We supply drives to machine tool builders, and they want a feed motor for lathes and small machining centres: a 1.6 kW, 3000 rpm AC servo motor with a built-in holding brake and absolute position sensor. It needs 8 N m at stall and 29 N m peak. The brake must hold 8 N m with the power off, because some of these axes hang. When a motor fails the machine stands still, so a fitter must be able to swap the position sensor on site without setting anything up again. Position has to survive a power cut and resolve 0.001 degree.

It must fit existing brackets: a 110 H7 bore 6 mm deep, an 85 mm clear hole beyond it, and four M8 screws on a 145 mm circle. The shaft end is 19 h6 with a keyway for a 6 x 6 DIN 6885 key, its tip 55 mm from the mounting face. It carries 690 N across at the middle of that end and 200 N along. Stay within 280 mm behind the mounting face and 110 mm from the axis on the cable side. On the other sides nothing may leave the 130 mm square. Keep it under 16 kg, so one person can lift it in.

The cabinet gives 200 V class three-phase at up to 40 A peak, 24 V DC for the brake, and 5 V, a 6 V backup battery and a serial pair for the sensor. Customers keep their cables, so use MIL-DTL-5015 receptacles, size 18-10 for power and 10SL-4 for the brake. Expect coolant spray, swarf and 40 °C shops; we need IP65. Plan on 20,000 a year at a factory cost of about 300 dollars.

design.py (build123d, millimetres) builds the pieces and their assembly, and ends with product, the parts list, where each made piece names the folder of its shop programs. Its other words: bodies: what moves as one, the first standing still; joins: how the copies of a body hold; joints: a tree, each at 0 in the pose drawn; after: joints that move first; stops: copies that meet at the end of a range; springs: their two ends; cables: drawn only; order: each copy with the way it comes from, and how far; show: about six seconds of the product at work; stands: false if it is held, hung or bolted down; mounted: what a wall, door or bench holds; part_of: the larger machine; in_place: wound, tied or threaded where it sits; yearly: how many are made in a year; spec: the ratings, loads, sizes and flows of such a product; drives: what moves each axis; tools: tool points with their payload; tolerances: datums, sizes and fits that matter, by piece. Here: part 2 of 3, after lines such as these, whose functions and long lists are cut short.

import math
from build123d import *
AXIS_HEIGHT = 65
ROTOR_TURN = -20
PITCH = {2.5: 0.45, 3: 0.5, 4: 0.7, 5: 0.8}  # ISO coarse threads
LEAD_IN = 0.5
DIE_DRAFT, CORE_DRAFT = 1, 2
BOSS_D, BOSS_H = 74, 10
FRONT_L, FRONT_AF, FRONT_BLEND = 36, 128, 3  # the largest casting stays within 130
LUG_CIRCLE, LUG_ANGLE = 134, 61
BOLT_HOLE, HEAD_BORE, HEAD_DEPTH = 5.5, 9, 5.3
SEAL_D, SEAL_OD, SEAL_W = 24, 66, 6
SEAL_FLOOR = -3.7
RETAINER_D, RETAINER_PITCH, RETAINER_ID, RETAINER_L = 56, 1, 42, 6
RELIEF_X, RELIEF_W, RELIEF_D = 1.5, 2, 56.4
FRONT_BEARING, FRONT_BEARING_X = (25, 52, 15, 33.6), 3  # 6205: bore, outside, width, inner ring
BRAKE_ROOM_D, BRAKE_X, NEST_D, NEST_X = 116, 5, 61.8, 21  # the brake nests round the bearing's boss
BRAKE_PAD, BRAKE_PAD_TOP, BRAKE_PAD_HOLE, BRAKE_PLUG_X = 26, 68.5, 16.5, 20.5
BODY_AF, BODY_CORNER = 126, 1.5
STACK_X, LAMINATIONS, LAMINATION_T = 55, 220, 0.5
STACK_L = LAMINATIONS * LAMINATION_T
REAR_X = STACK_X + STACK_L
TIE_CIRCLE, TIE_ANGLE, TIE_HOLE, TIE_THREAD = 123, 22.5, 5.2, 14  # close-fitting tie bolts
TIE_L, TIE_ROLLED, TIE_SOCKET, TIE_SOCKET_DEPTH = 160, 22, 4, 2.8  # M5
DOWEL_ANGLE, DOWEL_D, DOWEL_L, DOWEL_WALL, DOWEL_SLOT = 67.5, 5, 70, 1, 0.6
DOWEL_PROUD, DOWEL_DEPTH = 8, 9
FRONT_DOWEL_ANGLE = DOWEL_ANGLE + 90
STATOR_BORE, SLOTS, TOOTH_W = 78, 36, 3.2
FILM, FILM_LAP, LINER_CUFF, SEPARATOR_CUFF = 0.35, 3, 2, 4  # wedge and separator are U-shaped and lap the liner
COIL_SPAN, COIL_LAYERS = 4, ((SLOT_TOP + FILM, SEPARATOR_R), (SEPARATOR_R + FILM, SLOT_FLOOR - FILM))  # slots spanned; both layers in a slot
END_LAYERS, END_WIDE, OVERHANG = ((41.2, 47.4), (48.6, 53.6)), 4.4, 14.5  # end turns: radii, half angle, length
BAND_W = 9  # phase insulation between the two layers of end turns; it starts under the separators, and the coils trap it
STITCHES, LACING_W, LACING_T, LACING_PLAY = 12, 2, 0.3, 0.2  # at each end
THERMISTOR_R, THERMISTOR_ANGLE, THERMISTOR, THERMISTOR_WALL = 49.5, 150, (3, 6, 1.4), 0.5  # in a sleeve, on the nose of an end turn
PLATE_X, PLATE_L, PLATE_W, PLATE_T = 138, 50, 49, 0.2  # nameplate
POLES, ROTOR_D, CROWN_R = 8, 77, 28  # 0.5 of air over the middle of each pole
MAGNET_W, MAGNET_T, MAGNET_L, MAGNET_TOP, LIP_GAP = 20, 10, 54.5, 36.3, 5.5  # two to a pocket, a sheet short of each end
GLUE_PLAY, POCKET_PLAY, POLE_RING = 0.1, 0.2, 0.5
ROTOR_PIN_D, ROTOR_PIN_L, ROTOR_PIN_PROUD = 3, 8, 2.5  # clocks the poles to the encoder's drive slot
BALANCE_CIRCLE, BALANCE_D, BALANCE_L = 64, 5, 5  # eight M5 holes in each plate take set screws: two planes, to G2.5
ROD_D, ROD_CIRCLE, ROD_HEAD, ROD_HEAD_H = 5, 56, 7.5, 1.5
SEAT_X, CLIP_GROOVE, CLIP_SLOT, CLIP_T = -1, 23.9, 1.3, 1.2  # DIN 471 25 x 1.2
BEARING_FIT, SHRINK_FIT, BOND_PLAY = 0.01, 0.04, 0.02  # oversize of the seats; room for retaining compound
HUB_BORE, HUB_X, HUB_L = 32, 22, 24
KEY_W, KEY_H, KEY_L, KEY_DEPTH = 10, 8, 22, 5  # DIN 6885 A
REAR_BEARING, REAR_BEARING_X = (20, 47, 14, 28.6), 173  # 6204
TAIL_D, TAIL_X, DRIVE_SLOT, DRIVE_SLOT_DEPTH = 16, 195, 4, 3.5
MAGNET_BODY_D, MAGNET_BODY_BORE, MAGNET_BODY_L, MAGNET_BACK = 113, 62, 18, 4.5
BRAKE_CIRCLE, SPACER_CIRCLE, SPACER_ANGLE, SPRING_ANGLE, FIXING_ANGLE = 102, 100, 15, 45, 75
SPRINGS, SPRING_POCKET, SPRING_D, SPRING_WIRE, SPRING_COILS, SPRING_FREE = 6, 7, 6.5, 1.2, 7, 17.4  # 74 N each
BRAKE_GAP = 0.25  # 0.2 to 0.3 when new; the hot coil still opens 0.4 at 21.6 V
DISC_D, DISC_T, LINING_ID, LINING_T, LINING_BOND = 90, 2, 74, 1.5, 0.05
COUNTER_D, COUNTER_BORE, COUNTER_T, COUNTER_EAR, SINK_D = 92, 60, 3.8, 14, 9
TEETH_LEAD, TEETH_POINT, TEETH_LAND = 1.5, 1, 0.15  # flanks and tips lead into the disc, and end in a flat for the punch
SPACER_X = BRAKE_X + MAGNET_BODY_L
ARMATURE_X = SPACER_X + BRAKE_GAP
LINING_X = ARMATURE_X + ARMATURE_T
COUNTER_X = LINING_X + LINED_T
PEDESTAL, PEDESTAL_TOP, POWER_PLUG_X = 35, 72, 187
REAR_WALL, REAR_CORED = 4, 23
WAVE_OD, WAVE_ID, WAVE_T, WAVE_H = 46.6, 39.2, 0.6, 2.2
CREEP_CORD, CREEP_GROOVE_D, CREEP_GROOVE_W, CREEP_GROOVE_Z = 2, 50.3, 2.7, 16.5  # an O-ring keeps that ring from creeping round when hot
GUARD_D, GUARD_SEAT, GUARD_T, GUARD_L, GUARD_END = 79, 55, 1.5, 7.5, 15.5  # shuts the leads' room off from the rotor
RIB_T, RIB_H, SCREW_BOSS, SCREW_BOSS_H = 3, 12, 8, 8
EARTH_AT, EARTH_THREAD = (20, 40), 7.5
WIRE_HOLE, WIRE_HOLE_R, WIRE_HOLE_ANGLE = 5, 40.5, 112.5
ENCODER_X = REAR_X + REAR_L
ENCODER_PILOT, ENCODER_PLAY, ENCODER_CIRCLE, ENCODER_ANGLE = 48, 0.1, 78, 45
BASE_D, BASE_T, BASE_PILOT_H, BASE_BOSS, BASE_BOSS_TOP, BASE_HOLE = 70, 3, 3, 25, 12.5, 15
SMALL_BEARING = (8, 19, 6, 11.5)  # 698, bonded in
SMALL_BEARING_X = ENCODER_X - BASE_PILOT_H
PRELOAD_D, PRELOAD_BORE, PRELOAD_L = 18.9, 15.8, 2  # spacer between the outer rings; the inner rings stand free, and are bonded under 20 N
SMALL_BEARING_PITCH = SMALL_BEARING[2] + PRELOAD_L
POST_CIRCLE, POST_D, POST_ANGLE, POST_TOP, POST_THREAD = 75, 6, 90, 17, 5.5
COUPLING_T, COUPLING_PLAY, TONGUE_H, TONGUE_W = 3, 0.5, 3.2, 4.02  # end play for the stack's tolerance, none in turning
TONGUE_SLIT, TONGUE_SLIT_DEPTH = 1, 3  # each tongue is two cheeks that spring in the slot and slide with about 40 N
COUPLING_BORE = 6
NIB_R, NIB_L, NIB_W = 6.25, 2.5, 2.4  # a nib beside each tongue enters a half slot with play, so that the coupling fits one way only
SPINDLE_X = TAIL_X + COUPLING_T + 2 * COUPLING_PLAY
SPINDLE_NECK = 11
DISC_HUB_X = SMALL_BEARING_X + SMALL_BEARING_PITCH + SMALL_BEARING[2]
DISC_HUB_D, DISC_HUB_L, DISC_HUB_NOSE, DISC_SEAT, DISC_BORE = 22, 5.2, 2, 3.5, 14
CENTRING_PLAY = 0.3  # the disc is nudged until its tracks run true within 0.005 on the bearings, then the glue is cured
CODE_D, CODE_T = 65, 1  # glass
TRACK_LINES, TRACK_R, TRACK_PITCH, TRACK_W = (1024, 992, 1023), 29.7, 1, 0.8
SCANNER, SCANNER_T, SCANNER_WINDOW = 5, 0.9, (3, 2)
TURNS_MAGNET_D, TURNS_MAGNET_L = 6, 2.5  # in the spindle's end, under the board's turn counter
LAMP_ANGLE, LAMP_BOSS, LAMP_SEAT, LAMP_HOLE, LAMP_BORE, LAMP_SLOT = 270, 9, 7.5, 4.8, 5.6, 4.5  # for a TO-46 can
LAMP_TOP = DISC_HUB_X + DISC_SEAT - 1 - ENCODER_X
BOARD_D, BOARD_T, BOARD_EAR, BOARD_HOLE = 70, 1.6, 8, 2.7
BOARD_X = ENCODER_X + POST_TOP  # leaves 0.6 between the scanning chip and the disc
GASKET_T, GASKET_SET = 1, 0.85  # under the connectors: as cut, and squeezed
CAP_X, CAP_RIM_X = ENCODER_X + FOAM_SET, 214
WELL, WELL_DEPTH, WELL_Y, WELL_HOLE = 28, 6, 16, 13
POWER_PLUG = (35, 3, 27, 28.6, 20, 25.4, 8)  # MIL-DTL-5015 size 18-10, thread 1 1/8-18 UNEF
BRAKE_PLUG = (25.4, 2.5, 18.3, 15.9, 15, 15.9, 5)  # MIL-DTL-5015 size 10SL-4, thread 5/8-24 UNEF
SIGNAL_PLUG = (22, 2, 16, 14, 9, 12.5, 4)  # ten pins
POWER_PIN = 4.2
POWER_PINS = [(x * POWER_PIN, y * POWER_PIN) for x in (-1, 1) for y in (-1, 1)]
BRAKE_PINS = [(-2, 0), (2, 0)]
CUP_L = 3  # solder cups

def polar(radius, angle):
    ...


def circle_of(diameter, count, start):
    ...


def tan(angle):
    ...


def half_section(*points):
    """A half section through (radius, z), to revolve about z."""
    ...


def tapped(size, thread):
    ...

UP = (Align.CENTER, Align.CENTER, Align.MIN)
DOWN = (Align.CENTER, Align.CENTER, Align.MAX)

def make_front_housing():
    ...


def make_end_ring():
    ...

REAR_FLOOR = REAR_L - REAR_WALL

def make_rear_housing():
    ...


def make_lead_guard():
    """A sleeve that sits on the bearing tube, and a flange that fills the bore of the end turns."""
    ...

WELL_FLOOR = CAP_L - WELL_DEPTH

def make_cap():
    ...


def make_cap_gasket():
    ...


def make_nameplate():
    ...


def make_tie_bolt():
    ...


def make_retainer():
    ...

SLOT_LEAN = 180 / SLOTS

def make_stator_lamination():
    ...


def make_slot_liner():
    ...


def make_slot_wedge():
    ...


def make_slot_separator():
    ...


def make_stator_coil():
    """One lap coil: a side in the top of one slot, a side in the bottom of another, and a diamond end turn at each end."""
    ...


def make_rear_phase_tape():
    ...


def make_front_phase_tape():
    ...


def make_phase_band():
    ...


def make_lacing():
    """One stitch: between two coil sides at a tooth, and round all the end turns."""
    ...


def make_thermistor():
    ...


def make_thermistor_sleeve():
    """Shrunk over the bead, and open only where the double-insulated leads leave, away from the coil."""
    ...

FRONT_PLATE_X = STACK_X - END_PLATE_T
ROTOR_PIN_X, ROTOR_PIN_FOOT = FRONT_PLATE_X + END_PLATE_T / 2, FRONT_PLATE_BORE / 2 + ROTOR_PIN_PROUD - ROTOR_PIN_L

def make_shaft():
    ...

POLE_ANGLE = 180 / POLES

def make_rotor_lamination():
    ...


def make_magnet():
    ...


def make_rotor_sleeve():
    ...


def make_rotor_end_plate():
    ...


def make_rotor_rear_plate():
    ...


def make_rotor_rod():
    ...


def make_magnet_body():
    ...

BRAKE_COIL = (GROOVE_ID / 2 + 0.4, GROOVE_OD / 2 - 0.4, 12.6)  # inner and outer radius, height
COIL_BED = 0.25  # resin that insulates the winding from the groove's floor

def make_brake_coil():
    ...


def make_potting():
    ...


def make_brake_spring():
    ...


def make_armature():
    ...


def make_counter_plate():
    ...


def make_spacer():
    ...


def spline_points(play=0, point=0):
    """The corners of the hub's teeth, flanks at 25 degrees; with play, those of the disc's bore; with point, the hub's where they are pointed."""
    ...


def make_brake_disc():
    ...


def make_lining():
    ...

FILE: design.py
def hub_bore(diameter=HUB_BORE):
    with BuildSketch() as bore:
        Circle(diameter / 2)
        Rectangle(HUB_BORE / 2 + KEY_H - KEY_DEPTH + 0.3, KEY_W + 0.05, align=(Align.MIN, Align.CENTER))
    return bore.sketch


def make_brake_hub():
    with BuildPart() as hub:
        for z, point in ((0, TEETH_POINT), (TEETH_LEAD, TEETH_LAND)):
            with BuildSketch(Plane.XY.offset(z)):
                Polygon(*spline_points(point=point), align=None)
        loft(ruled=True)
        with BuildSketch(Plane.XY.offset(TEETH_LEAD)):
            Polygon(*spline_points(), align=None)
        extrude(amount=HUB_L - TEETH_LEAD)
        extrude(hub_bore(), HUB_L, mode=Mode.SUBTRACT)
        with Locations((0, 0, HUB_L)):
            Cone(HUB_BORE / 2 - 0.5, HUB_BORE / 2 + LEAD_IN, LEAD_IN + 0.5, align=DOWN, mode=Mode.SUBTRACT)
    return hub.part


# ---------------------------------------------------------------- encoder

def coupling_form(stock=0):
    """The middle of a cross-slot coupling: a tongue on each face, square to each other, with stock on their flanks."""
    with BuildPart() as form:
        Cylinder(TAIL_D / 2, COUPLING_T, align=UP)
        Box(TAIL_D - 2, TONGUE_W + 2 * stock, TONGUE_H, align=DOWN)
        with Locations((0, 0, COUPLING_T)):
            Box(TONGUE_W + 2 * stock, TAIL_D - 2, TONGUE_H, align=UP)
        tips = form.faces().sort_by(Axis.Z)
        chamfer(tips[0].edges().filter_by(Axis.X) + tips[-1].edges().filter_by(Axis.Y), LEAD_IN + stock)
        with Locations((0, -NIB_R, 0)):
            Box(NIB_W, NIB_L, TONGUE_H, align=DOWN)
        with Locations((-NIB_R, 0, COUPLING_T)):
            Box(NIB_L, NIB_W, TONGUE_H, align=UP)
        Hole(COUPLING_BORE / 2)
        with Locations((0, 0, -TONGUE_H)):
            Box(TAIL_D, TONGUE_SLIT, TONGUE_SLIT_DEPTH, align=UP, mode=Mode.SUBTRACT)
        with Locations((0, 0, COUPLING_T + TONGUE_H)):
            Box(TONGUE_SLIT, TAIL_D, TONGUE_SLIT_DEPTH, align=DOWN, mode=Mode.SUBTRACT)
    return form.part


def make_coupling():
    return coupling_form()


BASE_PILOT_R = (ENCODER_PILOT - ENCODER_PLAY) / 2
BASE_SEAT_R, BASE_SEAT_END = (SMALL_BEARING[1] + BOND_PLAY) / 2, DISC_HUB_X - ENCODER_X


def base_form(stock=0):
    """The encoder's base as cast: plate, pilot ring, bearing boss, lamp boss and posts, with stock on the faces."""
    grow, low, out = stock * tan(CORE_DRAFT), -BASE_PILOT_H - stock, BASE_PILOT_R + stock
    with BuildPart() as form:
        with BuildSketch(Plane.XY.offset(-stock)) as plate:
            Circle(BASE_D / 2 + grow)
            with PolarLocations(ENCODER_CIRCLE / 2 - 5, 4, ENCODER_ANGLE):
                SlotCenterToCenter(10, SCREW_BOSS + 2 * grow)
            with PolarLocations(POST_CIRCLE / 2 - 5, 3, POST_ANGLE):
                SlotCenterToCenter(10, POST_D + 1.6 + 2 * grow)
            with Locations(*[polar(BASE_D / 2, LAMP_ANGLE + side * 52.5) for side in (-1, 1)]):
                Circle(4.5 + grow)  # webs between the ears that stand close
        extrude(amount=BASE_T + stock, taper=CORE_DRAFT)
        with Locations((0, 0, BASE_T)):
            Cone(BASE_BOSS / 2 + 0.4, BASE_BOSS / 2, BASE_BOSS_TOP - BASE_T, align=UP)
            with PolarLocations(POST_CIRCLE / 2, 3, POST_ANGLE):
                Cone(POST_D / 2 + 0.5, POST_D / 2, POST_TOP - BASE_T + stock, align=UP)
            with Locations(polar(TRACK_R, LAMP_ANGLE)):
                Cone(LAMP_BOSS / 2 + 0.5, LAMP_BOSS / 2, LAMP_TOP - BASE_T + stock, align=UP)
        revolve(half_section((0, 0), (0, low), (out, low), (out + 10 * grow, 0)), Axis.Z)
        revolve(half_section((BASE_BOSS / 2, low), (BASE_BOSS / 2 + 0.3, 0), (BASE_PILOT_R - 3, 0), (BASE_PILOT_R - 2.7, low)), Axis.Z, mode=Mode.SUBTRACT)
    return form.part


def make_encoder_base():
    seat = BASE_SEAT_R
    with BuildPart() as base:
        add(base_form())
        chamfer([e for e in base.edges().group_by(Axis.Z)[0] if abs(e.radius - BASE_PILOT_R) < 0.01], LEAD_IN)
        revolve(half_section((0, -BASE_PILOT_H), (seat + 0.3, -BASE_PILOT_H), (seat, 0.3 - BASE_PILOT_H), (seat, BASE_SEAT_END), (BASE_HOLE / 2, BASE_SEAT_END),
                             (BASE_HOLE / 2, BASE_BOSS_TOP), (0, BASE_BOSS_TOP)), Axis.Z, mode=Mode.SUBTRACT)
        with PolarLocations(ENCODER_CIRCLE / 2, 4, ENCODER_ANGLE):
            Hole(1.7)
        with Locations((0, 0, POST_TOP)), PolarLocations(POST_CIRCLE / 2, 3, POST_ANGLE):
            add(tapped(2.5, POST_THREAD), mode=Mode.SUBTRACT)
        with PolarLocations(TRACK_R, 1, LAMP_ANGLE):
            Hole(LAMP_HOLE / 2)
            Cylinder(LAMP_BORE / 2, LAMP_SEAT, align=UP, mode=Mode.SUBTRACT)
            Box(10, LAMP_BORE, LAMP_SLOT, align=(Align.MIN, Align.CENTER, Align.MIN), mode=Mode.SUBTRACT)  # the lamp's leads leave here
    return base.part


SPINDLE_HEAD, SPINDLE_L = SMALL_BEARING_X - SPINDLE_X, DISC_HUB_X + DISC_HUB_L - SPINDLE_X
SPINDLE_R = (SMALL_BEARING[0] - BOND_PLAY) / 2
SPINDLE_OUTLINE = [(TAIL_D / 2 - 0.3, 0), (TAIL_D / 2, 0.3), (TAIL_D / 2, SPINDLE_HEAD - 0.6), (SPINDLE_NECK / 2, SPINDLE_HEAD - 0.6), (SPINDLE_NECK / 2, SPINDLE_HEAD),
                   (SPINDLE_R, SPINDLE_HEAD), (SPINDLE_R, SPINDLE_L - LEAD_IN), (SPINDLE_R - 0.3, SPINDLE_L)]


def make_spindle():
    with BuildPart() as spindle:
        revolve(half_section((0, 0), *SPINDLE_OUTLINE, (0, SPINDLE_L)), Axis.Z)
        Box(DRIVE_SLOT, TAIL_D, DRIVE_SLOT_DEPTH, align=UP, mode=Mode.SUBTRACT)
        Box(TAIL_D, DRIVE_SLOT, DRIVE_SLOT_DEPTH, align=(Align.MAX, Align.CENTER, Align.MIN), mode=Mode.SUBTRACT)  # half slot for the coupling's nib
        with Locations((0, 0, SPINDLE_L)):
            Cylinder((TURNS_MAGNET_D + GLUE_PLAY) / 2, TURNS_MAGNET_L, align=DOWN, mode=Mode.SUBTRACT)
    return spindle.part


def make_preload_spacer():
    with BuildPart() as spacer:
        Cylinder(PRELOAD_D / 2, PRELOAD_L, align=UP)
        Hole(PRELOAD_BORE / 2)
    return spacer.part


DISC_HUB_BORE = SMALL_BEARING[0]
DISC_HUB_OUTLINE = [(SPINDLE_NECK / 2, 0), (SPINDLE_NECK / 2, DISC_HUB_NOSE), (DISC_HUB_D / 2, DISC_HUB_NOSE), (DISC_HUB_D / 2, DISC_SEAT),
                    ((DISC_BORE - CENTRING_PLAY) / 2, DISC_SEAT), ((DISC_BORE - CENTRING_PLAY) / 2, DISC_HUB_L - 0.3), ((DISC_BORE - CENTRING_PLAY) / 2 - 0.3, DISC_HUB_L)]


def make_disc_hub():
    with BuildPart() as hub:
        revolve(half_section((DISC_HUB_BORE / 2, 0), *DISC_HUB_OUTLINE, (DISC_HUB_BORE / 2, DISC_HUB_L)), Axis.Z)
    return hub.part


def make_code_disc():
    with BuildPart() as disc:
        Cylinder(CODE_D / 2, CODE_T, align=UP)
        Hole(DISC_BORE / 2)
        with BuildSketch(Plane.XY.offset(CODE_T)):
            for k in range(len(TRACK_LINES)):
                radius = TRACK_R + (1 - k) * TRACK_PITCH
                Circle(radius + TRACK_W / 2)
                Circle(radius - TRACK_W / 2, mode=Mode.SUBTRACT)
        extrude(amount=-0.02, mode=Mode.SUBTRACT)
    return disc.part


def make_scanning_chip():
    """It hangs under the board at z = 0, with its window across the three tracks."""
    with BuildPart() as chip:
        Box(SCANNER, SCANNER, SCANNER_T, align=DOWN)
        with Locations((0, 0, -SCANNER_T)):
            Box(*SCANNER_WINDOW, 0.05, align=UP, mode=Mode.SUBTRACT)
    return chip.part


def make_turns_magnet():
    with BuildPart() as magnet:
        Cylinder(TURNS_MAGNET_D / 2, TURNS_MAGNET_L, align=UP)
        chamfer(magnet.edges().filter_by(GeomType.CIRCLE), 0.2)
    return magnet.part


def board_outline():
    with BuildSketch() as outline:
        Circle(BOARD_D / 2)
        with PolarLocations(POST_CIRCLE / 2 - 3, 3, POST_ANGLE):
            SlotCenterToCenter(6, BOARD_EAR)
        fillet([v for v in outline.vertices() if abs(math.hypot(v.X, v.Y) - BOARD_D / 2) < 0.01 and abs(v.Y) > 0.1], 1.5)
    return outline.sketch


def make_board():
    with BuildPart() as board:
        extrude(board_outline(), BOARD_T)
        with PolarLocations(POST_CIRCLE / 2, 3, POST_ANGLE):
            Hole(BOARD_HOLE / 2)
    return board.part


# ---------------------------------------------------------------- bought parts

def raceway(radius, width, play=0):
    """The groove in which the balls run."""
    return [(radius - deep * width + play, (0.5 + along) * width) for along, deep in ((-0.2, 0), (-0.09, 0.07), (0.09, 0.07), (0.2, 0))]


def inner_ring(bore, outside, width, ring):
    edge = 0.03 * bore + 0.1
    with BuildPart() as part:
        revolve(half_section((bore / 2 + edge, 0), (ring / 2, 0), *raceway(ring / 2, width), (ring / 2, width), (bore / 2 + edge, width), (bore / 2, width - edge), (bore / 2, edge)), Axis.Z)
    return part.part


def outer_ring(bore, outside, width, ring):
    """The outer ring with its balls and both shields."""
    edge, inner, shield, r = 0.03 * bore + 0.1, ring / 2 + 0.28, 0.42 * outside, outside / 2
    side = [(inner, 0.3), (shield, 0.3), (shield, 0), (r - edge, 0), (r, edge)]
    with BuildPart() as part:
        revolve(half_section(*side, *[(x, width - z) for x, z in side[::-1]], *raceway(ring / 2, width, 0.03)[::-1]), Axis.Z)
    return part.part


def make_front_bearing_inner():
    return inner_ring(*FRONT_BEARING)


def make_front_bearing_outer():
    return outer_ring(*FRONT_BEARING)


def make_rear_bearing_inner():
    return inner_ring(*REAR_BEARING)


def make_rear_bearing_outer():
    return outer_ring(*REAR_BEARING)


def make_encoder_bearing_inner():
    return inner_ring(*SMALL_BEARING)


def make_encoder_bearing_outer():
    return outer_ring(*SMALL_BEARING)


def make_shaft_seal():
    r, out, w = SEAL_D / 2 - 0.3, SEAL_OD / 2 + 0.12, SEAL_W  # lips and rubber rim at their free sizes
    with BuildPart() as seal:
        revolve(half_section((r, 0.9), (r + 1.5, 0.6), (15.5, 0.6), (16, 1.3), (18, 1.3), (18.5, 0), (out - 0.6, 0), (out, 0.6), (out, w - 0.6), (out - 0.5, w), (out - 2, w), (out - 2, 2.2),
                             (r + 3, 2.2), (r + 2.2, 3), (r + 2.6, 5.4), (r + 1.2, 5.6), (r, 4.4), (r + 1.2, 2), (r, 1.4)), Axis.Z)
        Torus(27, 0.3, mode=Mode.SUBTRACT)
        with PolarLocations(27, 8, 22.5):
            Cylinder(1.4, 0.8, align=UP, mode=Mode.SUBTRACT)  # recesses left by the pins that hold its steel case
    return seal.part


def make_wave_spring():
    def wave(radius):
        rise = (WAVE_H - WAVE_T) / 2
        return Edge.make_spline([(*polar(radius, a), rise + rise * math.cos(math.radians(3 * a))) for a in range(0, 360, 10)], periodic=True)

    with BuildPart() as spring:
        extrude(Face.make_surface_from_curves(wave(WAVE_ID / 2), wave(WAVE_OD / 2)), amount=WAVE_T, dir=(0, 0, 1))
    return spring.part


def make_circlip():
    inner, back, lug, gap, wide = CLIP_GROOVE / 2, 3, 4.4, 4.2, 4
    across = (gap + wide) / 2
    with BuildPart() as clip:
        with BuildSketch():
            with Locations((0, 0.2 * back)):
                Circle(inner + 0.8 * back)
            with Locations((-across, -0.6 * inner), (across, -0.6 * inner)):
                Rectangle(wide, inner + lug, align=(Align.CENTER, Align.MAX))
            Circle(inner + lug, mode=Mode.INTERSECT)
            Circle(inner, mode=Mode.SUBTRACT)
            Rectangle(gap, inner + 2 * lug, align=(Align.CENTER, Align.MAX), mode=Mode.SUBTRACT)
            with Locations((-across, -13.7), (across, -13.7)):
                Circle(1, mode=Mode.SUBTRACT)
        extrude(amount=CLIP_T)
    return clip.part


def make_hub_key():
    with BuildPart() as key:
        with BuildSketch(Plane.YZ.offset(HUB_BORE / 2 - KEY_DEPTH)):
            SlotOverall(KEY_L, KEY_W, rotation=90)
        extrude(amount=KEY_H)
        chamfer(key.faces().sort_by(Axis.X)[0].edges() + key.faces().sort_by(Axis.X)[-1].edges(), 0.4)
    return key.part


def make_dowel():
    with BuildPart() as dowel:
        Cylinder(DOWEL_D / 2, DOWEL_L, align=UP)
        chamfer(dowel.edges().filter_by(GeomType.CIRCLE), LEAD_IN)
        Hole(DOWEL_D / 2 - DOWEL_WALL)
        Box(DOWEL_D, DOWEL_SLOT, DOWEL_L, align=(Align.MIN, Align.CENTER, Align.MIN), mode=Mode.SUBTRACT)
    return dowel.part


def make_rotor_pin():
    with BuildPart() as pin:
        Cylinder(ROTOR_PIN_D / 2, ROTOR_PIN_L, align=UP)
        chamfer(pin.edges().filter_by(GeomType.CIRCLE), 0.3)
    return pin.part


def make_balance_screw():
    with BuildPart() as weight:
        Cylinder(BALANCE_D / 2, BALANCE_L, align=DOWN)
        chamfer(weight.edges().group_by(Axis.Z)[0], 0.6)
        with BuildSketch():
            RegularPolygon(BALANCE_D / 4, 6, major_radius=False)
        extrude(amount=-2, mode=Mode.SUBTRACT)
    return weight.part


def make_creep_ring():
    with BuildPart() as ring:
        Torus((REAR_BEARING[1] + CREEP_CORD) / 2, CREEP_CORD / 2)
    return ring.part


def receptacle(size, thread_pitch, pins, pin_d):
    """A square-flange receptacle with its insert; z = 0 is the flange's underside."""
    flange, thick, spacing, shell, high, rear, rear_l = size
    r, top = shell / 2, thick + high
    crests = [top - 3.4 - k * thread_pitch for k in range(int((high - 6.5) / thread_pitch))] if thread_pitch else []
    thread = [p for z in crests for p in ((r, z), (r - 0.45 * thread_pitch, z - 0.45 * thread_pitch), (r, z - 0.9 * thread_pitch))]
    with BuildPart() as body:
        with BuildSketch():
            RectangleRounded(flange, flange, 2.5)
            with GridLocations(spacing, spacing, 2, 2):
                Circle(1.6, mode=Mode.SUBTRACT)
        extrude(amount=thick)
        revolve(half_section((0, thick + 3), (r - 2, thick + 3), (r - 2, top - 0.4), (r - 1.7, top), (r - 0.9, top), (r - 0.7, top - 2.4), (r, top - 3.1), *thread,
                             (r, thick), (rear / 2, 0), (rear / 2, -rear_l), (0, -rear_l)), Axis.Z)
        with Locations((0, r - 2.2, thick + 3)):
            Box(0.11 * shell, 1.8, high - 4.5, align=UP)  # the key
        with Locations(*pins):
            Hole(pin_d / 2)
    return body.part


def contacts(size, pins, pin_d):
    """The receptacle's pins, with a solder cup at the rear of each."""
    flange, thick, spacing, shell, high, rear, rear_l = size
    with BuildPart() as metal:
        with Locations((0, 0, -rear_l - CUP_L)), Locations(*pins):
            Cylinder(pin_d / 2, CUP_L + rear_l + thick + high - 2, align=UP)
        fillet(metal.edges().group_by(Axis.Z)[-1], 0.4 * pin_d)
    return metal.part


def flange_gasket(size):
    flange, thick, spacing, shell, high, rear, rear_l = size
    with BuildPart() as gasket:
        with BuildSketch():
            RectangleRounded(flange, flange, 2.5)
            Circle(rear / 2 + 0.3, mode=Mode.SUBTRACT)
            with GridLocations(spacing, spacing, 2, 2):
                Circle(1.7, mode=Mode.SUBTRACT)
        extrude(amount=GASKET_T)
    return gasket.part


SIGNAL_PINS = [(x, y) for y, row in ((-2, (-2, 0, 2)), (0, (-3, -1, 1, 3)), (2, (-2, 0, 2))) for x in row]


def make_power_connector():
    return receptacle(POWER_PLUG, 25.4 / 18, POWER_PINS, 2.4)


def make_power_pins():
    return contacts(POWER_PLUG, POWER_PINS, 2.4)


def make_power_gasket():
    return flange_gasket(POWER_PLUG)


def make_brake_connector():
    return receptacle(BRAKE_PLUG, 25.4 / 24, BRAKE_PINS, 1.6)


def make_brake_pins():
    return contacts(BRAKE_PLUG, BRAKE_PINS, 1.6)


def make_brake_gasket():
    return flange_gasket(BRAKE_PLUG)


def make_signal_connector():
    return receptacle(SIGNAL_PLUG, 0, SIGNAL_PINS, 0.8)


def make_signal_pins():
    return contacts(SIGNAL_PLUG, SIGNAL_PINS, 0.8)


def make_signal_gasket():
    return flange_gasket(SIGNAL_PLUG)


LUG_PALM, LUG_REACH, LUG_TUBE = 1.6, 14, 4.2  # ring terminal 2.5 mm2, M4


def make_earth_lug():
    with BuildPart() as lug:
        with BuildSketch():
            Circle(4)
            Rectangle(LUG_REACH - 6, LUG_TUBE, align=(Align.MIN, Align.CENTER))
            Circle(2.15, mode=Mode.SUBTRACT)
        extrude(amount=LUG_PALM)
        with BuildSketch(Plane.YZ.offset(LUG_REACH)):
            with Locations((0, LUG_TUBE / 2)):
                Circle(LUG_TUBE / 2)
                Circle(1.3, mode=Mode.SUBTRACT)
        extrude(amount=-7)
    return lug.part


LOCK_WASHER_T = 0.8  # as pressed


def make_lock_washer():
    with BuildPart() as washer:
        Cylinder(4, LOCK_WASHER_T, align=UP)
        Hole(2.15)
    return washer.part


def make_grommet():
    seat, lip = WIRE_HOLE / 2, 1.2
    side = [(1.5, -lip), (seat + 0.6, -lip), (seat + lip, 0), (seat, 0)]
    with BuildPart() as grommet:
        revolve(half_section(*side, *[(r, REAR_WALL - z) for r, z in side[::-1]]), Axis.Z)
    return grommet.part


LAMP_LEG, LAMP_LEGS, LAMP_FLANGE = 4, 2.5, 0.3  # legs as cropped, and apart; the flange of the can


def make_lamp():
    with BuildPart() as lamp:
        Cylinder(2.7, LAMP_FLANGE, align=UP)
        Cylinder(2.35, 4.4, align=UP)
        Cylinder(2, 5.6, align=UP)  # the lens, whose beam of 4 covers the three tracks
        fillet(lamp.edges().group_by(Axis.Z)[-1], 1.15)
        with GridLocations(LAMP_LEGS, 0, 2, 1):
            Box(0.5, 0.5, LAMP_LEG, align=DOWN)
    return lamp.part


def screw(d, length, head, socket=0, start=0):
    """A screw with that head outline from the shank outward; socket: across flats, or 0 for a cross recess."""
    top = head[-1][1]
    with BuildPart() as part:
        revolve(half_section((0, -length), (0.38 * d, -length), (d / 2, 0.12 * d - length), (d / 2, start), *head, (0, top)), Axis.Z)
        with BuildSketch(Plane.XY.offset(top)):
            if socket:
                RegularPolygon(socket / 2, 6, major_radius=False)
            else:
                Rectangle(0.9 * d, 0.22 * d)
                Rectangle(0.22 * d, 0.9 * d)
        extrude(amount=-0.55 * (top - start), mode=Mode.SUBTRACT)
    return part.part


def cap_screw(d, length):
    r, socket = {3: (2.75, 2.5), 4: (3.5, 3), 5: (4.25, 4)}[d]
    return screw(d, length, [(r, 0), (r, 0.9 * d), (r - 0.08 * d, d)], socket)


def pan_screw(d, length):
    r, high = {2.5: (2.5, 2.1), 2.9: (2.8, 2.4), 3: (2.8, 2.4), 4: (4, 3.1)}[d]
    return screw(d, length, [(r, 0), (r, 0.45 * high), (0.87 * r, 0.76 * high), (0.58 * r, high)])


def make_lug_screw():
    return cap_screw(5, 40)


def make_fixing_screw():
    return cap_screw(4, 10)


def make_spacer_screw():
    return screw(4, 25, [(4.48, 0)], 2.5, -2.48)


def make_m3_cap_screw():
    return cap_screw(3, 10)


def make_encoder_screw():
    return cap_screw(3, 8)


def make_m3_pan_screw():
    return pan_screw(3, 8)


def make_board_screw():
    return pan_screw(2.5, 6)


def make_earth_screw():
    return pan_screw(4, 8)


def make_cap_screw():
    return screw(4, 16, [(3.8, 0), (3.8, 0.4), (3, 1.5), (1.7, 2.2)], 2.5)


def make_tapping_screw():
    return pan_screw(2.9, 9.5)


# ---------------------------------------------------------------- assembly

def station(x, angle=0, at=(0, 0)):
    """A piece's place on the motor's axis, turned by angle, or moved off the axis to at."""
    return Location(Plane((x, at[0], AXIS_HEIGHT + at[1]), (0, 1, 0), (1, 0, 0))) * Rot(0, 0, angle)


def turning(x, angle=0):
    return station(x, ROTOR_TURN + angle)


def on_top(x, height):
    return Location((x, 0, AXIS_HEIGHT + height))


def corners(size):
    return [Location((x * size[2] / 2, y * size[2] / 2, size[1])) for x in (-1, 1) for y in (-1, 1)]


def point(x, y, up):
    return [x, y, AXIS_HEIGHT + up]


REVERSED = Rot(180, 0, 0)
POWER_AT = on_top(POWER_PLUG_X, PEDESTAL_TOP + GASKET_SET)
BRAKE_AT = on_top(BRAKE_PLUG_X, BRAKE_PAD_TOP + GASKET_SET)
SIGNAL_X = CAP_X + WELL_FLOOR + GASKET_SET
SIGNAL_AT = station(SIGNAL_X, at=(0, WELL_Y))
EARTH_X = REAR_X + REAR_FLOOR - SCREW_BOSS_H
LAMP_X, LAMP_AT = ENCODER_X + LAMP_SEAT - LAMP_FLANGE, polar(TRACK_R, LAMP_ANGLE)
WIRE_HOLE_AT = polar(WIRE_HOLE_R, WIRE_HOLE_ANGLE)
COIL_END_X = REAR_X + OVERHANG
THERMISTOR_AT = polar(THERMISTOR_R, THERMISTOR_ANGLE)
TAPED = range(2, SLOTS, 3)  # the single coils; each lies between pairs of the two other phases
STITCHED = range(0, SLOTS, SLOTS // STITCHES)  # a stitch lies at the tooth after each of these coils

if __name__ == "__main__":
    stator_lamination, rotor_lamination = make_stator_lamination(), make_rotor_lamination()
    slot_liner, slot_wedge, separator, stator_coil = make_slot_liner(), make_slot_wedge(), make_slot_separator(), make_stator_coil()
    front_tape, rear_tape, phase_band, lacing = make_front_phase_tape(), make_rear_phase_tape(), make_phase_band(), make_lacing()
    magnet, balance_screw, rotor_rod, dowel = make_magnet(), make_balance_screw(), make_rotor_rod(), make_dowel()
    brake_spring, spacer, lining = make_brake_spring(), make_spacer(), make_lining()
    small_inner, small_outer = make_encoder_bearing_inner(), make_encoder_bearing_outer()
    lug_screw, tie_bolt, fixing_screw, spacer_screw = make_lug_screw(), make_tie_bolt(), make_fixing_screw(), make_spacer_screw()
    power_screw, brake_screw, signal_screw = make_m3_cap_screw(), make_m3_pan_screw(), make_tapping_screw()
    encoder_screw, board_screw, cap_screw_m4 = make_encoder_screw(), make_board_screw(), make_cap_screw()
    slot_angles = [360 * k / SLOTS for k in range(SLOTS)]
    pole_angles = [360 * k / POLES for k in range(POLES)]
    assembly = Compound(children=[
        station(0) * make_front_housing(),  # Front housing-1
        station(FRONT_L) * make_end_ring(),  # End ring-1
        *[station(STACK_X + k * LAMINATION_T) * stator_lamination for k in range(LAMINATIONS)],  # Stator lamination
        *[station(STACK_X - LINER_CUFF, a) * slot_liner for a in slot_angles],  # Slot liner
        *[station(STACK_X - LINER_CUFF, a) * slot_wedge for a in slot_angles],  # Slot wedge
        *[station(STACK_X - SEPARATOR_CUFF, a) * separator for a in slot_angles],  # Slot separator
        *[station(STACK_X, a) * stator_coil for a in slot_angles],  # Stator coil
        *[station(STACK_X, slot_angles[k]) * front_tape for k in TAPED],  # Front phase tape
        *[station(REAR_X, slot_angles[k]) * rear_tape for k in TAPED],  # Rear phase tape
        *[station(x) * phase_band for x in (STACK_X - LINER_CUFF - BAND_W, REAR_X + LINER_CUFF)],  # Phase band
        *[station(x, slot_angles[k] + SLOT_LEAN) * Rot(turn, 0, 0) * lacing for x, turn in ((STACK_X, 180), (REAR_X, 0)) for k in STITCHED],  # Lacing
        station(COIL_END_X + THERMISTOR_WALL, THERMISTOR_ANGLE + 90, THERMISTOR_AT) * make_thermistor(),  # Thermistor-1
        station(COIL_END_X, THERMISTOR_ANGLE + 90, THERMISTOR_AT) * make_thermistor_sleeve(),  # Thermistor sleeve-1
        *[station(x, a) * Pos(TIE_CIRCLE / 2, 0) * dowel for x, first in ((STACK_X - DOWEL_PROUD, FRONT_DOWEL_ANGLE), (REAR_X + DOWEL_PROUD - DOWEL_L, DOWEL_ANGLE)) for a in (first, first + 180)],  # Dowel
        station(REAR_X) * make_rear_housing(),  # Rear housing-1
        station(REAR_X + GUARD_END - GUARD_L) * make_lead_guard(),  # Lead guard-1
        station(REAR_X + CREEP_GROOVE_Z + CREEP_GROOVE_W / 2) * make_creep_ring(),  # Bearing O-ring-1
        station(REAR_X + REAR_FLOOR, at=WIRE_HOLE_AT) * make_grommet(),  # Grommet-1
        *[station(ENCODER_X - HEAD_DEPTH, at=p) * tie_bolt for p in circle_of(TIE_CIRCLE, 4, TIE_ANGLE)],  # Tie bolt
        *[station(HEAD_DEPTH, at=p) * REVERSED * lug_screw for p in circle_of(LUG_CIRCLE, 4, LUG_ANGLE)],  # Flange screw
        on_top(PLATE_X, BODY_AF / 2) * make_nameplate(),  # Nameplate-1
        turning(0) * make_shaft(),  # Shaft-1
        *[turning(STACK_X + k * LAMINATION_T) * rotor_lamination for k in range(LAMINATIONS)],  # Rotor lamination
        *[turning(x, a) * magnet for x in (STACK_X + STACK_L / 2 - MAGNET_L, STACK_X + STACK_L / 2) for a in pole_angles],  # Magnet
        turning(STACK_X) * make_rotor_sleeve(),  # Rotor sleeve-1
        turning(ROTOR_PIN_X) * Location((ROTOR_PIN_FOOT, 0, 0), (0, 90, 0)) * make_rotor_pin(),  # Rotor pin-1
        turning(FRONT_PLATE_X) * make_rotor_end_plate(),  # Rotor end plate-1
        turning(REAR_X) * make_rotor_rear_plate(),  # Rotor rear plate-1
        *[turning(x) * Pos(BALANCE_CIRCLE / 2, 0) * Rot(turn, 0, 0) * balance_screw for x, turn in ((STACK_X - BALANCE_L, 180), (REAR_X + BALANCE_L, 0))],  # Balance screw
        *[station(FRONT_PLATE_X, at=p) * rotor_rod for p in circle_of(ROD_CIRCLE, POLES, POLE_ANGLE + ROTOR_TURN)],  # Rotor rod
        turning(FRONT_BEARING_X) * make_front_bearing_inner(),  # Front bearing inner-1
        station(FRONT_BEARING_X) * make_front_bearing_outer(),  # Front bearing outer-1
        station(FRONT_BEARING_X - RETAINER_L) * make_retainer(),  # Bearing retainer-1
        turning(FRONT_BEARING_X - CLIP_T) * make_circlip(),  # Circlip-1
        station(-BOSS_H) * make_shaft_seal(),  # Shaft seal-1
        turning(REAR_BEARING_X) * make_rear_bearing_inner(),  # Rear bearing inner-1
        station(REAR_BEARING_X) * make_rear_bearing_outer(),  # Rear bearing outer-1
        station(REAR_BEARING_X + REAR_BEARING[2]) * make_wave_spring(),  # Wave spring-1
        station(BRAKE_X) * make_magnet_body(),  # Magnet body-1
        station(BRAKE_X + MAGNET_BACK + COIL_BED) * make_brake_coil(),  # Brake coil-1
        station(BRAKE_X + MAGNET_BACK) * make_potting(),  # Coil potting-1
        *[station(BRAKE_X + MAGNET_BACK, at=p) * brake_spring for p in circle_of(BRAKE_CIRCLE, SPRINGS, SPRING_ANGLE)],  # Brake spring
        *[station(SPACER_X, at=p) * spacer for p in circle_of(SPACER_CIRCLE, 3, SPACER_ANGLE)],  # Brake spacer
        station(ARMATURE_X) * make_armature(),  # Armature-1
        turning(LINING_X + LINING_T + LINING_BOND) * make_brake_disc(),  # Brake disc-1
        *[turning(x) * lining for x in (LINING_X, COUNTER_X - LINING_T)],  # Brake lining
        station(COUNTER_X) * make_counter_plate(),  # Counter plate-1
        *[station(COUNTER_X + COUNTER_T, at=p) * spacer_screw for p in circle_of(SPACER_CIRCLE, 3, SPACER_ANGLE)],  # Counter plate screw
        *[station(BRAKE_X + MAGNET_BACK, at=p) * fixing_screw for p in circle_of(BRAKE_CIRCLE, 3, FIXING_ANGLE)],  # Brake screw
        turning(HUB_X) * make_brake_hub(),  # Brake hub-1
        turning(HUB_X + HUB_L / 2) * make_hub_key(),  # Hub key-1
        turning(TAIL_X + COUPLING_PLAY) * make_coupling(),  # Coupling-1
        station(ENCODER_X) * make_encoder_base(),  # Encoder base-1
        *[station(ENCODER_X + BASE_T, at=p) * encoder_screw for p in circle_of(ENCODER_CIRCLE, 4, ENCODER_ANGLE)],  # Encoder screw
        turning(SPINDLE_X) * make_spindle(),  # Encoder spindle-1
        *[turning(SMALL_BEARING_X + k * SMALL_BEARING_PITCH) * small_inner for k in range(2)],  # Encoder bearing inner
        *[station(SMALL_BEARING_X + k * SMALL_BEARING_PITCH) * small_outer for k in range(2)],  # Encoder bearing outer
        station(SMALL_BEARING_X + SMALL_BEARING[2]) * make_preload_spacer(),  # Preload spacer-1
        turning(SPINDLE_X + SPINDLE_L - TURNS_MAGNET_L) * make_turns_magnet(),  # Turns magnet-1
        turning(DISC_HUB_X) * make_disc_hub(),  # Disc hub-1
        turning(DISC_HUB_X + DISC_SEAT) * make_code_disc(),  # Code disc-1
        station(BOARD_X, LAMP_ANGLE, LAMP_AT) * make_scanning_chip(),  # Scanning chip-1

        station(LAMP_X, at=LAMP_AT) * make_lamp(),  # Infrared LED-1
        station(BOARD_X) * make_board(),  # Encoder board-1
        *[station(BOARD_X + BOARD_T, at=p) * board_screw for p in circle_of(POST_CIRCLE, 3, POST_ANGLE)],  # Board screw
        station(ENCODER_X) * make_cap_gasket(),  # Cap gasket-1
        station(CAP_X) * make_cap(),  # Cap-1
        *[station(CAP_RIM_X, at=p) * cap_screw_m4 for p in circle_of(TIE_CIRCLE, 4, DOWEL_ANGLE)],  # Cap screw
        on_top(POWER_PLUG_X, PEDESTAL_TOP) * make_power_gasket(),  # Power gasket-1
        POWER_AT * make_power_connector(),  # Power connector-1
        POWER_AT * make_power_pins(),  # Power pins-1
        *[POWER_AT * corner * power_screw for corner in corners(POWER_PLUG)],  # Power connector screw
        station(EARTH_X, 180, EARTH_AT) * REVERSED * make_earth_lug(),  # Earth lug-1
        station(EARTH_X - LUG_PALM, at=EARTH_AT) * REVERSED * make_lock_washer(),  # Lock washer-1
        station(EARTH_X - LUG_PALM - LOCK_WASHER_T, at=EARTH_AT) * REVERSED * make_earth_screw(),  # Earth screw-1
        on_top(BRAKE_PLUG_X, BRAKE_PAD_TOP) * make_brake_gasket(),  # Brake gasket-1
        BRAKE_AT * Rot(0, 0, 90) * make_brake_connector(),  # Brake connector-1
        BRAKE_AT * Rot(0, 0, 90) * make_brake_pins(),  # Brake pins-1
        *[BRAKE_AT * corner * brake_screw for corner in corners(BRAKE_PLUG)],  # Brake connector screw
        station(SIGNAL_X - GASKET_SET, at=(0, WELL_Y)) * make_signal_gasket(),  # Signal gasket-1
        SIGNAL_AT * make_signal_connector(),  # Signal connector-1
        SIGNAL_AT * make_signal_pins(),  # Signal pins-1
        *[SIGNAL_AT * corner * signal_screw for corner in corners(SIGNAL_PLUG)],  # Signal connector screw
    ])


def copies(name, count):
    return [f"{name}-{k + 1}" for k in range(count)]


def made(name, material, finish, **more):
    return {name: {"folder": name.lower().replace(" ", "_"), "material": material, "finish": finish, **more}}


def bought(name, what, material, finish, grams, **more):
    return {name: {"bought": what, "material": material, "finish": finish, "grams": grams, **more}}


def standard(name, what, finish="blackened steel"):
    return {name: {"bought": what, "finish": finish}}


def put(names, way, travel):
    return {"put": [names] if isinstance(names, str) else names, "from": way, "travel": travel}


def lead(d, finish, *through):
    return {"d": d, "finish": finish, "through": [["frame", place, way] for place, way in through]}


FRONT, REAR, ABOVE, BELOW, FAR = [-1, 0, 0], [1, 0, 0], [0, 0, 1], [0, 0, -1], [0, 1, 0]
STATOR_SHEETS, ROTOR_SHEETS = copies("Stator lamination", LAMINATIONS), copies("Rotor lamination", LAMINATIONS)
LINERS, WEDGES, SEPARATORS, COILS = (copies(name, SLOTS) for name in ("Slot liner", "Slot wedge", "Slot separator", "Stator coil"))
MAGNETS, RODS, BRAKE_SPRINGS = copies("Magnet", 2 * POLES), copies("Rotor rod", POLES), copies("Brake spring", SPRINGS)
FRONT_TAPES, REAR_TAPES, BANDS, LACINGS = copies("Front phase tape", len(TAPED)), copies("Rear phase tape", len(TAPED)), copies("Phase band", 2), copies("Lacing", 2 * STITCHES)
END_PLATES = ["Rotor end plate-1", "Rotor rear plate-1"]
POWER_UNIT = "box receptacle MS3102A18-10P, 4 pins, 23 A, 500 V"
BRAKE_UNIT = "box receptacle MS3102A10SL-4P, 2 pins, 13 A"
SIGNAL_UNIT = "sealed square-flange receptacle, 10 pins, 3 A"
POWER_CUPS = PEDESTAL_TOP + GASKET_SET - POWER_PLUG[6] - CUP_L
BRAKE_CUPS = BRAKE_PAD_TOP + GASKET_SET - BRAKE_PLUG[6] - CUP_L
SIGNAL_CUPS = SIGNAL_X - SIGNAL_PLUG[6] - CUP_L
# Mouths of the board's plugs, in the board's own plane
SIGNAL_SOCKET, THERMISTOR_SOCKET, LAMP_SOCKET = (21, -2), (-20, 14), (-17, -15)
PLUG_X, PLUG_PITCH, LEAD_PITCH = BOARD_X + BOARD_T + 3, 2, 1.35
# Ways of the twin leads: station, place, heading
THERMISTOR_WAY = [(COIL_END_X + THERMISTOR_WALL + THERMISTOR[2], THERMISTOR_AT, REAR), (POWER_PLUG_X + 1, polar(44, 135), [0.3, 0.8, 0.5]),
                  (ENCODER_X - 7, WIRE_HOLE_AT, REAR), (BOARD_X - 2, WIRE_HOLE_AT, REAR), (PLUG_X + 0.5, (-18, 28), [0, -0.3, -0.9]), (PLUG_X, THERMISTOR_SOCKET, BELOW)]
LAMP_WAY = [(ENCODER_X + 11, (-11, -38), [0.7, -0.7, 0.2]), (BOARD_X, (-17, -34.5), [0.9, 0, 0.3]), (PLUG_X + 0.5, (-17, -27), ABOVE), (PLUG_X, LAMP_SOCKET, ABOVE)]
# Way of the six signal leads after their plug: station, place, heading in degrees
SIGNAL_WAY = [(PLUG_X + 1, 20, -14, -100), (PLUG_X + 6, 0, -30, 180), (PLUG_X + 7, -30, -4, 90), (PLUG_X + 5.5, -20, WELL_Y - 2, 25), (PLUG_X + 2, -11, WELL_Y, 0)]


def ways(count):
    return [LEAD_PITCH * (k - (count - 1) / 2) for k in range(count)]


def cup(along, across):
    return point(POWER_PLUG_X + along * POWER_PIN, across * POWER_PIN, POWER_CUPS), BELOW


def round_axis(x, radius, angle, way, along=0):
    """A point of a lead that runs round the axis behind the end turns, and its heading."""
    return point(x, *polar(radius, angle)), [along, *polar(way, angle + 90)]


def phase_lead(phase, colour, start, x, enters, way):
    """It runs past its coil and back, so that the connector can be drawn out and soldered; the slack lies behind the lead guard."""
    angle, radius = PHASES[phase]
    turn = angle + 58 * way
    return lead(2.6, colour, start, round_axis(x, 52, enters, way), round_axis(x, 52, angle + 45 * way, way), (point(x, *polar(44, turn)), [0, *polar(-1, turn)]),
                round_axis(x, 36, angle + 42 * way, -way), round_axis(COIL_END_X, radius, angle, -way, -1))


def brake_lead(y, height):
    """One turn of slack lies under the connector; then the lead drops through the magnet body's notch."""
    hand, radius = math.copysign(1, y), 6
    loop = [(point(BRAKE_PLUG_X + polar(radius, a)[0], hand * polar(radius, a)[1], height), [*polar(1, hand * (a + 90)), 0]) for a in range(195, 500, 75)]
    down = [(point(BRAKE_PLUG_X - radius, hand, up), BELOW) for up in (MAGNET_BODY_D / 2 - 2, BRAKE_COIL[1])]
    return lead(1.2, "yellow plastic", (point(BRAKE_PLUG_X, y, BRAKE_CUPS), BELOW), *loop, *down)


def signal_lead(side, pin):
    """One lead of the flat loop under the dome, which lets the cap come off before it is unplugged."""
    loop = [(point(x, y + polar(side, heading - 90)[0], up + polar(side, heading - 90)[1]), [0, *polar(1, heading)]) for x, y, up, heading in SIGNAL_WAY]
    plug = point(PLUG_X, SIGNAL_SOCKET[0] - side * PLUG_PITCH / LEAD_PITCH, SIGNAL_SOCKET[1]), BELOW
    return lead(1, "grey plastic", plug, *loop, (point(SIGNAL_CUPS, pin[0], WELL_Y + pin[1]), REAR))


def link(radius, start, end, high):
    """A sleeved link from the nose of one coil to that of another."""
    return lead(1.8, "#efe9d2 plastic", round_axis(COIL_END_X, radius, start + 1.5, 1, 1), round_axis(COIL_END_X + high, radius, (start + end) / 2, 1),
                round_axis(COIL_END_X, radius, end - 1.5, 1, -1))


# Each phase: the angle of its first coil, and the radius at which its links lie
PHASES = {"U": (0, 51), "V": (120, 47.5), "W": (60, 44)}
# A phase's twelve coils in series, from its first: a pair under one pole, then one reversed under the next
SERIES = [(pair * 2 * SLOTS // POLES + k) * 360 / SLOTS for pair in range(POLES // 2) for k in (0, 1, 5)]
LINKS = [link(radius, first + a, first + b, min(4, (b - a) / 5)) for first, radius in PHASES.values() for a, b in zip(SERIES, SERIES[1:])]
STAR_POINT = [link(PHASES["W"][1], PHASES[a][0] + SERIES[-1], PHASES[b][0] + SERIES[-1], 6.5) for a, b in ("UW", "WV")]
# A point on a tongue's flank: along the tongue, across it, and from its foot
FLANK_ALONG, FLANK_ACROSS, FLANK_UP = (COUPLING_BORE + TAIL_D) / 4, TONGUE_W / 2, TONGUE_H / 2

product = {
    "name": "AC servo motor 1.6 kW with holding brake",
    "yearly": 20000,
    "pieces": {
        **made("Front housing", "cast iron", "black paint", threads=[{"male": False, "d": RETAINER_D, "pitch": RETAINER_PITCH, "from": [0, 0, SEAL_FLOOR], "to": [0, 0, RELIEF_X]}]),
        **made("End ring", "aluminium A380", "black paint"),
        **made("Stator lamination", "electrical steel M400-50A", "black paint"),  # the paint goes on the finished motor
        **made("Slot liner", "PET", "#efe9d2 plastic"),
        **made("Slot wedge", "PET", "#efe9d2 plastic"),
        **made("Slot separator", "PET", "#efe9d2 plastic"),
        **bought("Stator coil", "enamelled copper wire 3 x 0.71 mm, class F, 10 turns", "copper", "copper", 34),  # the wire is bought, the maker winds it
        **bought("Front phase tape", "aramid insulating tape 0.08, class F, half lapped", "aramid paper", "#e3d3a4 plastic", 0.2),
        **bought("Rear phase tape", "aramid insulating tape 0.08, class F, half lapped", "aramid paper", "#e3d3a4 plastic", 0.2),
        **bought("Phase band", "aramid insulating strip 9 x 0.35, class F", "aramid paper", "#e3d3a4 plastic", 0.9, flexible=True),
        **bought("Lacing", "flat polyester lacing cord 2 x 0.3, class F", "polyester cord", "white plastic", 0.04),
        **bought("Thermistor", "NTC thermistor 10 k, 200 C, with double-insulated leads, 3 kV", "glass", "#2a4d9c plastic", 0.1),
        **bought("Thermistor sleeve", "two-layer aramid and polyester shrink sleeve, class H, reinforced insulation, 4 kV", "aramid paper", "#2a4d9c plastic", 0.1, flexible=True),
        **bought("Dowel", "slotted spring pin ISO 8752 5 x 70, heavy duty, 17.54 kN", "spring steel", "oiled spring steel", 6.5),
        **made("Rear housing", "aluminium A380", "black paint"),
        **bought("Grommet", "open grommet for a 5 mm hole in a 4 mm wall, bore 3, silicone", "silicone", "black rubber", 0.2),
        **made("Lead guard", "PBT-GF30 V0", "black plastic"),
        **bought("Bearing O-ring", "O-ring 47 x 2, fkm", "rubber FKM", "black rubber", 0.9),
        **made("Tie bolt", "bolt steel 23MnB4", "blackened steel", threads=[{"male": True, "d": 5, "pitch": PITCH[5], "from": [0, 0, -TIE_L], "to": [0, 0, TIE_ROLLED - TIE_L]}]),
        **standard("Flange screw", "ISO4762 M5x40"),
        **made("Nameplate", "PET", "#f2e600 plastic"),
        **made("Shaft", "steel C45", "bright steel"),
        **made("Rotor lamination", "electrical steel M400-50A", "grey steel"),
        **bought("Magnet", "sintered ferrite block magnet 54.5 x 20 x 10, ground to 0.05, Br 0.44 T, HcJ 360 kA/m", "ferrite", "#2b2b2e plastic", 53),
        **made("Rotor sleeve", "stainless steel 304", "stainless steel"),
        **made("Rotor end plate", "stainless steel 304", "stainless steel"),
        **made("Rotor rear plate", "stainless steel 304", "stainless steel"),
        **standard("Rotor pin", "ISO2338 3x8", "bright steel"),
        **standard("Balance screw", "ISO4026 M5x5"),  # the balancing machine tells how many, and in which holes; one a plane is drawn
        **made("Rotor rod", "stainless steel 304", "stainless steel", set=True),
        **standard("Front bearing inner", "BEARING 6205", "bright steel"),
        **standard("Front bearing outer", "BEARING 6205", "bright steel"),
        **made("Bearing retainer", "free-cutting steel 11SMnPb30", "blackened steel", threads=[{"male": True, "d": RETAINER_D, "pitch": RETAINER_PITCH, "from": [0, 0, 0], "to": [0, 0, RETAINER_L]}]),
        **bought("Circlip", "shaft circlip DIN 471 25 x 1.2, groove 23.9 x 1.3", "spring steel", "blackened spring steel", 1.8),
        **bought("Shaft seal", "rotary shaft seal 24 x 66 x 6, type AS, nbr", "rubber", "black rubber", 28),
        **standard("Rear bearing inner", "BEARING 6204", "bright steel"),
        **standard("Rear bearing outer", "BEARING 6204", "bright steel"),
        **bought("Wave spring", "wave spring washer for bearing 6204, 46.6 x 39.2 x 0.6, 3.3 high when free, 90 N at 2.2", "spring steel", "bright steel", 2.3, flexible=True),
        **made("Magnet body", "sintered steel", "blackened steel"),  # a soft magnetic grade, without carbon
        **bought("Brake coil", "enamelled copper wire 0.375 mm, 535 turns, coil 24 V 26 W", "copper", "copper", 138),  # the wire is bought, the maker winds it
        **bought("Coil potting", "epoxy potting resin, class F", "epoxy", "#5a3516 plastic", 5),
        **made("Brake spring", "spring steel", "bright steel"),
        **made("Brake spacer", "sintered steel", "grey steel"),
        **made("Armature", "mild steel S235", "grey steel"),
        **made("Brake disc", "steel C45", "grey steel"),
        **made("Brake lining", "bakelite", "#4a3a2c plastic"),  # a phenolic holding-brake compound: friction 0.35, and 0.30 at least from 20 to 150 C
        **made("Counter plate", "mild steel S235", "grey steel"),
        **standard("Counter plate screw", "ISO10642 M4x25"),
        **standard("Brake screw", "ISO4762 M4x10"),
        **made("Brake hub", "sintered steel", "grey steel"),
        **bought("Hub key", "parallel key DIN6885 A 10 x 8 x 22, steel C45", "steel C45", "bright steel", 12.5),
        **made("Coupling", "PBT-GF30", "#e8e2d0 plastic"),  # it doesn't swell in damp air; the slots are greased
        **made("Encoder base", "aluminium A380", "aluminium"),
        **standard("Encoder screw", "ISO4762 M3x8"),
        **made("Encoder spindle", "stainless steel 303", "stainless steel"),
        **standard("Encoder bearing inner", "BEARING 698", "bright steel"),
        **standard("Encoder bearing outer", "BEARING 698", "bright steel"),
        **made("Disc hub", "aluminium 6061-T6", "aluminium"),
        **made("Preload spacer", "sintered steel", "grey steel"),
        **bought("Turns magnet", "samarium-cobalt disc magnet 6 x 2.5, magnetised across, 250 C", "samarium-cobalt", "nickel", 0.6),
        **bought("Code disc", "chrome-on-glass nonius code disc 65 x 14 x 1, tracks of 1024, 992 and 1023 lines", "glass", "clear", 7.9),
        **bought("Scanning chip", "three-track phased-array photodiode chip with amplifiers and light control, optical QFN 5 x 5, 3.3 V, 125 C", "epoxy", "black plastic", 0.07),
        **bought("Infrared LED", "encoder LED TO-46 with collimating lens, 850 nm, 20 mA, 0.03 W, 125 C", "steel can, glass lens", "gold", 0.3),
        **made("Encoder board", "FR4", "green plastic"),
        **standard("Board screw", "ISO7045 M2.5x6", "zinc steel"),
        **made("Cap gasket", "foam", "black rubber"),  # closed-cell nitrile
        **made("Cap", "PBT-GF30 V0", "#d8233f plastic"),
        **standard("Cap screw", "ISO7380 M4x16"),
        **bought("Power gasket", "flange gasket for size 18 receptacle, nbr", "rubber", "black rubber", 0.8),
        **bought("Power connector", POWER_UNIT, "aluminium shell, rubber insert", "black paint", 32),
        **bought("Power pins", POWER_UNIT, "brass", "silver", 5),
        **standard("Power connector screw", "ISO4762 M3x10"),
        **bought("Earth lug", "bare ring terminal 2.5 mm2, M4", "copper, tinned", "tin", 1.2),
        **bought("Lock washer", "serrated lock washer DIN 6798 A 4.3", "spring steel", "zinc steel", 0.2),
        **standard("Earth screw", "ISO7045 M4x8", "zinc steel"),
        **bought("Brake gasket", "flange gasket for size 10SL receptacle, nbr", "rubber", "black rubber", 0.5),
        **bought("Brake connector", BRAKE_UNIT, "aluminium shell, rubber insert", "black paint", 10),
        **bought("Brake pins", BRAKE_UNIT, "brass", "silver", 0.8),
        **standard("Brake connector screw", "ISO7045 M3x8"),
        **bought("Signal gasket", "flange gasket for 22 mm receptacle, nbr", "rubber", "black rubber", 0.4),
        **bought("Signal connector", SIGNAL_UNIT, "zinc shell, plastic insert", "black plastic", 9),
        **bought("Signal pins", SIGNAL_UNIT, "brass", "gold", 0.7),
        **standard("Signal connector screw", "TAPPING 2.9x9.5", "zinc steel"),
    },
    "bodies": {
        "frame": ["Front housing-1"],
        "rotor": ["Shaft-1", *ROTOR_SHEETS, *MAGNETS, *RODS, "Rotor sleeve-1", *END_PLATES, "Rotor pin-1", *copies("Balance screw", 2), "Front bearing inner-1", "Rear bearing inner-1",
                  "Circlip-1", "Brake hub-1", "Hub key-1", "Brake disc-1", *copies("Brake lining", 2), "Coupling-1", "Encoder spindle-1",
                  *copies("Encoder bearing inner", 2), "Disc hub-1", "Code disc-1", "Turns magnet-1"],
        "armature": ["Armature-1"],
    },
    "joins": [
        *[[a, b, "glue"] for sheets in (STATOR_SHEETS, ROTOR_SHEETS) for a, b in zip(sheets, sheets[1:])],  # bonding varnish
        *[[liner, STATOR_SHEETS[LAMINATIONS // 2], "glue"] for liner in LINERS],  # impregnating resin
        *[[coil, LINERS[(k + COIL_SPAN // 2) % SLOTS], "glue"] for k, coil in enumerate(COILS)],
        *[[wedge, COILS[(k + COIL_SPAN // 2) % SLOTS], "glue"] for k, wedge in enumerate(WEDGES)],
        *[[separator, COILS[(k + COIL_SPAN // 2) % SLOTS], "glue"] for k, separator in enumerate(SEPARATORS)],
        *[[tape, COILS[k], "glue"] for tapes in (FRONT_TAPES, REAR_TAPES) for tape, k in zip(tapes, TAPED)],
        *[[stitch, COILS[k], "tie"] for stitch, k in zip(LACINGS, 2 * list(STITCHED))],
        ["Thermistor sleeve-1", COILS[THERMISTOR_ANGLE * SLOTS // 360], "glue"],
        ["Nameplate-1", STATOR_SHEETS[3 * LAMINATIONS // 4], "glue"],
        # Flange sealant closes the three housing joints, which the screws hold
        ["End ring-1", "Front housing-1", "glue"], ["End ring-1", STATOR_SHEETS[0], "glue"], ["Rear housing-1", STATOR_SHEETS[-1], "glue"],
        *[[f"Dowel-{k}", "End ring-1" if k < 3 else "Rear housing-1", "press"] for k in (1, 2, 3, 4)],
        *[[dowel, STATOR_SHEETS[LAMINATIONS // 2], "press"] for dowel in copies("Dowel", 4)],  # and in every other sheet that they pass
        ["Lead guard-1", "Rear housing-1", "glue"],
        *[[magnet, ROTOR_SHEETS[(1 + 2 * (k // POLES)) * LAMINATIONS // 4], "glue"] for k, magnet in enumerate(MAGNETS)],
        *[[rod, "Rotor rear plate-1", "stake"] for rod in RODS],
        ["Rotor sleeve-1", ROTOR_SHEETS[LAMINATIONS // 2], "glue"],
        *[[name, "Shaft-1", "press"] for name in (*END_PLATES, "Rotor sleeve-1")],  # each is shrunk on hot by itself
        ["Rotor pin-1", "Shaft-1", "press"],
        *[[ring, "Shaft-1", "press"] for ring in ("Front bearing inner-1", "Rear bearing inner-1")],
        ["Brake hub-1", "Shaft-1", "glue"],  # retaining compound; the key carries the torque
        # Thread-locking compound; the other steel screws in metal take it too
        ["Bearing retainer-1", "Front housing-1", "glue"],
        *[[name, "Front housing-1", "glue"] for name in copies("Brake screw", 3)],
        *[[name, plate, "glue"] for name, plate in zip(copies("Balance screw", 2), END_PLATES)],
        *[[name, "Magnet body-1", "glue"] for name in copies("Counter plate screw", 3)],
        ["Circlip-1", "Shaft-1", "snap"],
        ["Grommet-1", "Rear housing-1", "snap"],
        ["Shaft seal-1", "Front housing-1", "press"],
        ["Coil potting-1", "Magnet body-1", "glue"],
        ["Brake coil-1", "Coil potting-1", "glue"],
        *[[lining, "Brake disc-1", "glue"] for lining in copies("Brake lining", 2)],
        *[[ring, "Encoder base-1", "glue"] for ring in copies("Encoder bearing outer", 2)],  # retaining compound
        *[[name, "Encoder spindle-1", "glue"] for name in (*copies("Encoder bearing inner", 2), "Disc hub-1", "Turns magnet-1")],  # cured with a weight on the hub
        ["Code disc-1", "Disc hub-1", "glue"],
        ["Scanning chip-1", "Encoder board-1", "solder"],
        ["Infrared LED-1", "Encoder base-1", "glue"],
    ],
    "joints": [
        {"name": "shaft", "type": "hinge", "on": "frame", "moves": "rotor", "at": point(0, 0, 0), "axis": REAR, "after": {"brake": BRAKE_GAP}},
        {"name": "brake", "type": "slide", "on": "frame", "moves": "armature", "at": point(ARMATURE_X, 0, 0), "axis": FRONT, "range": [0, BRAKE_GAP]},
    ],
    "stops": [
        {"joint": "brake", "at": 0, "between": ["Armature-1", "Brake lining-1"]},
        {"joint": "brake", "at": BRAKE_GAP, "between": ["Armature-1", "Magnet body-1"]},
    ],
    "springs": [{"copy": name, "from": ["frame", point(BRAKE_X + MAGNET_BACK, *p)], "to": ["armature", point(ARMATURE_X, *p)]}
                for name, p in zip(BRAKE_SPRINGS, circle_of(BRAKE_CIRCLE, SPRINGS, SPRING_ANGLE))],
    "drives": [{"joint": "shaft", "by": ["Stator coil-1", "Magnet-1"], "rated": 8, "peak": 29, "speed": 18000, "brake": True}],
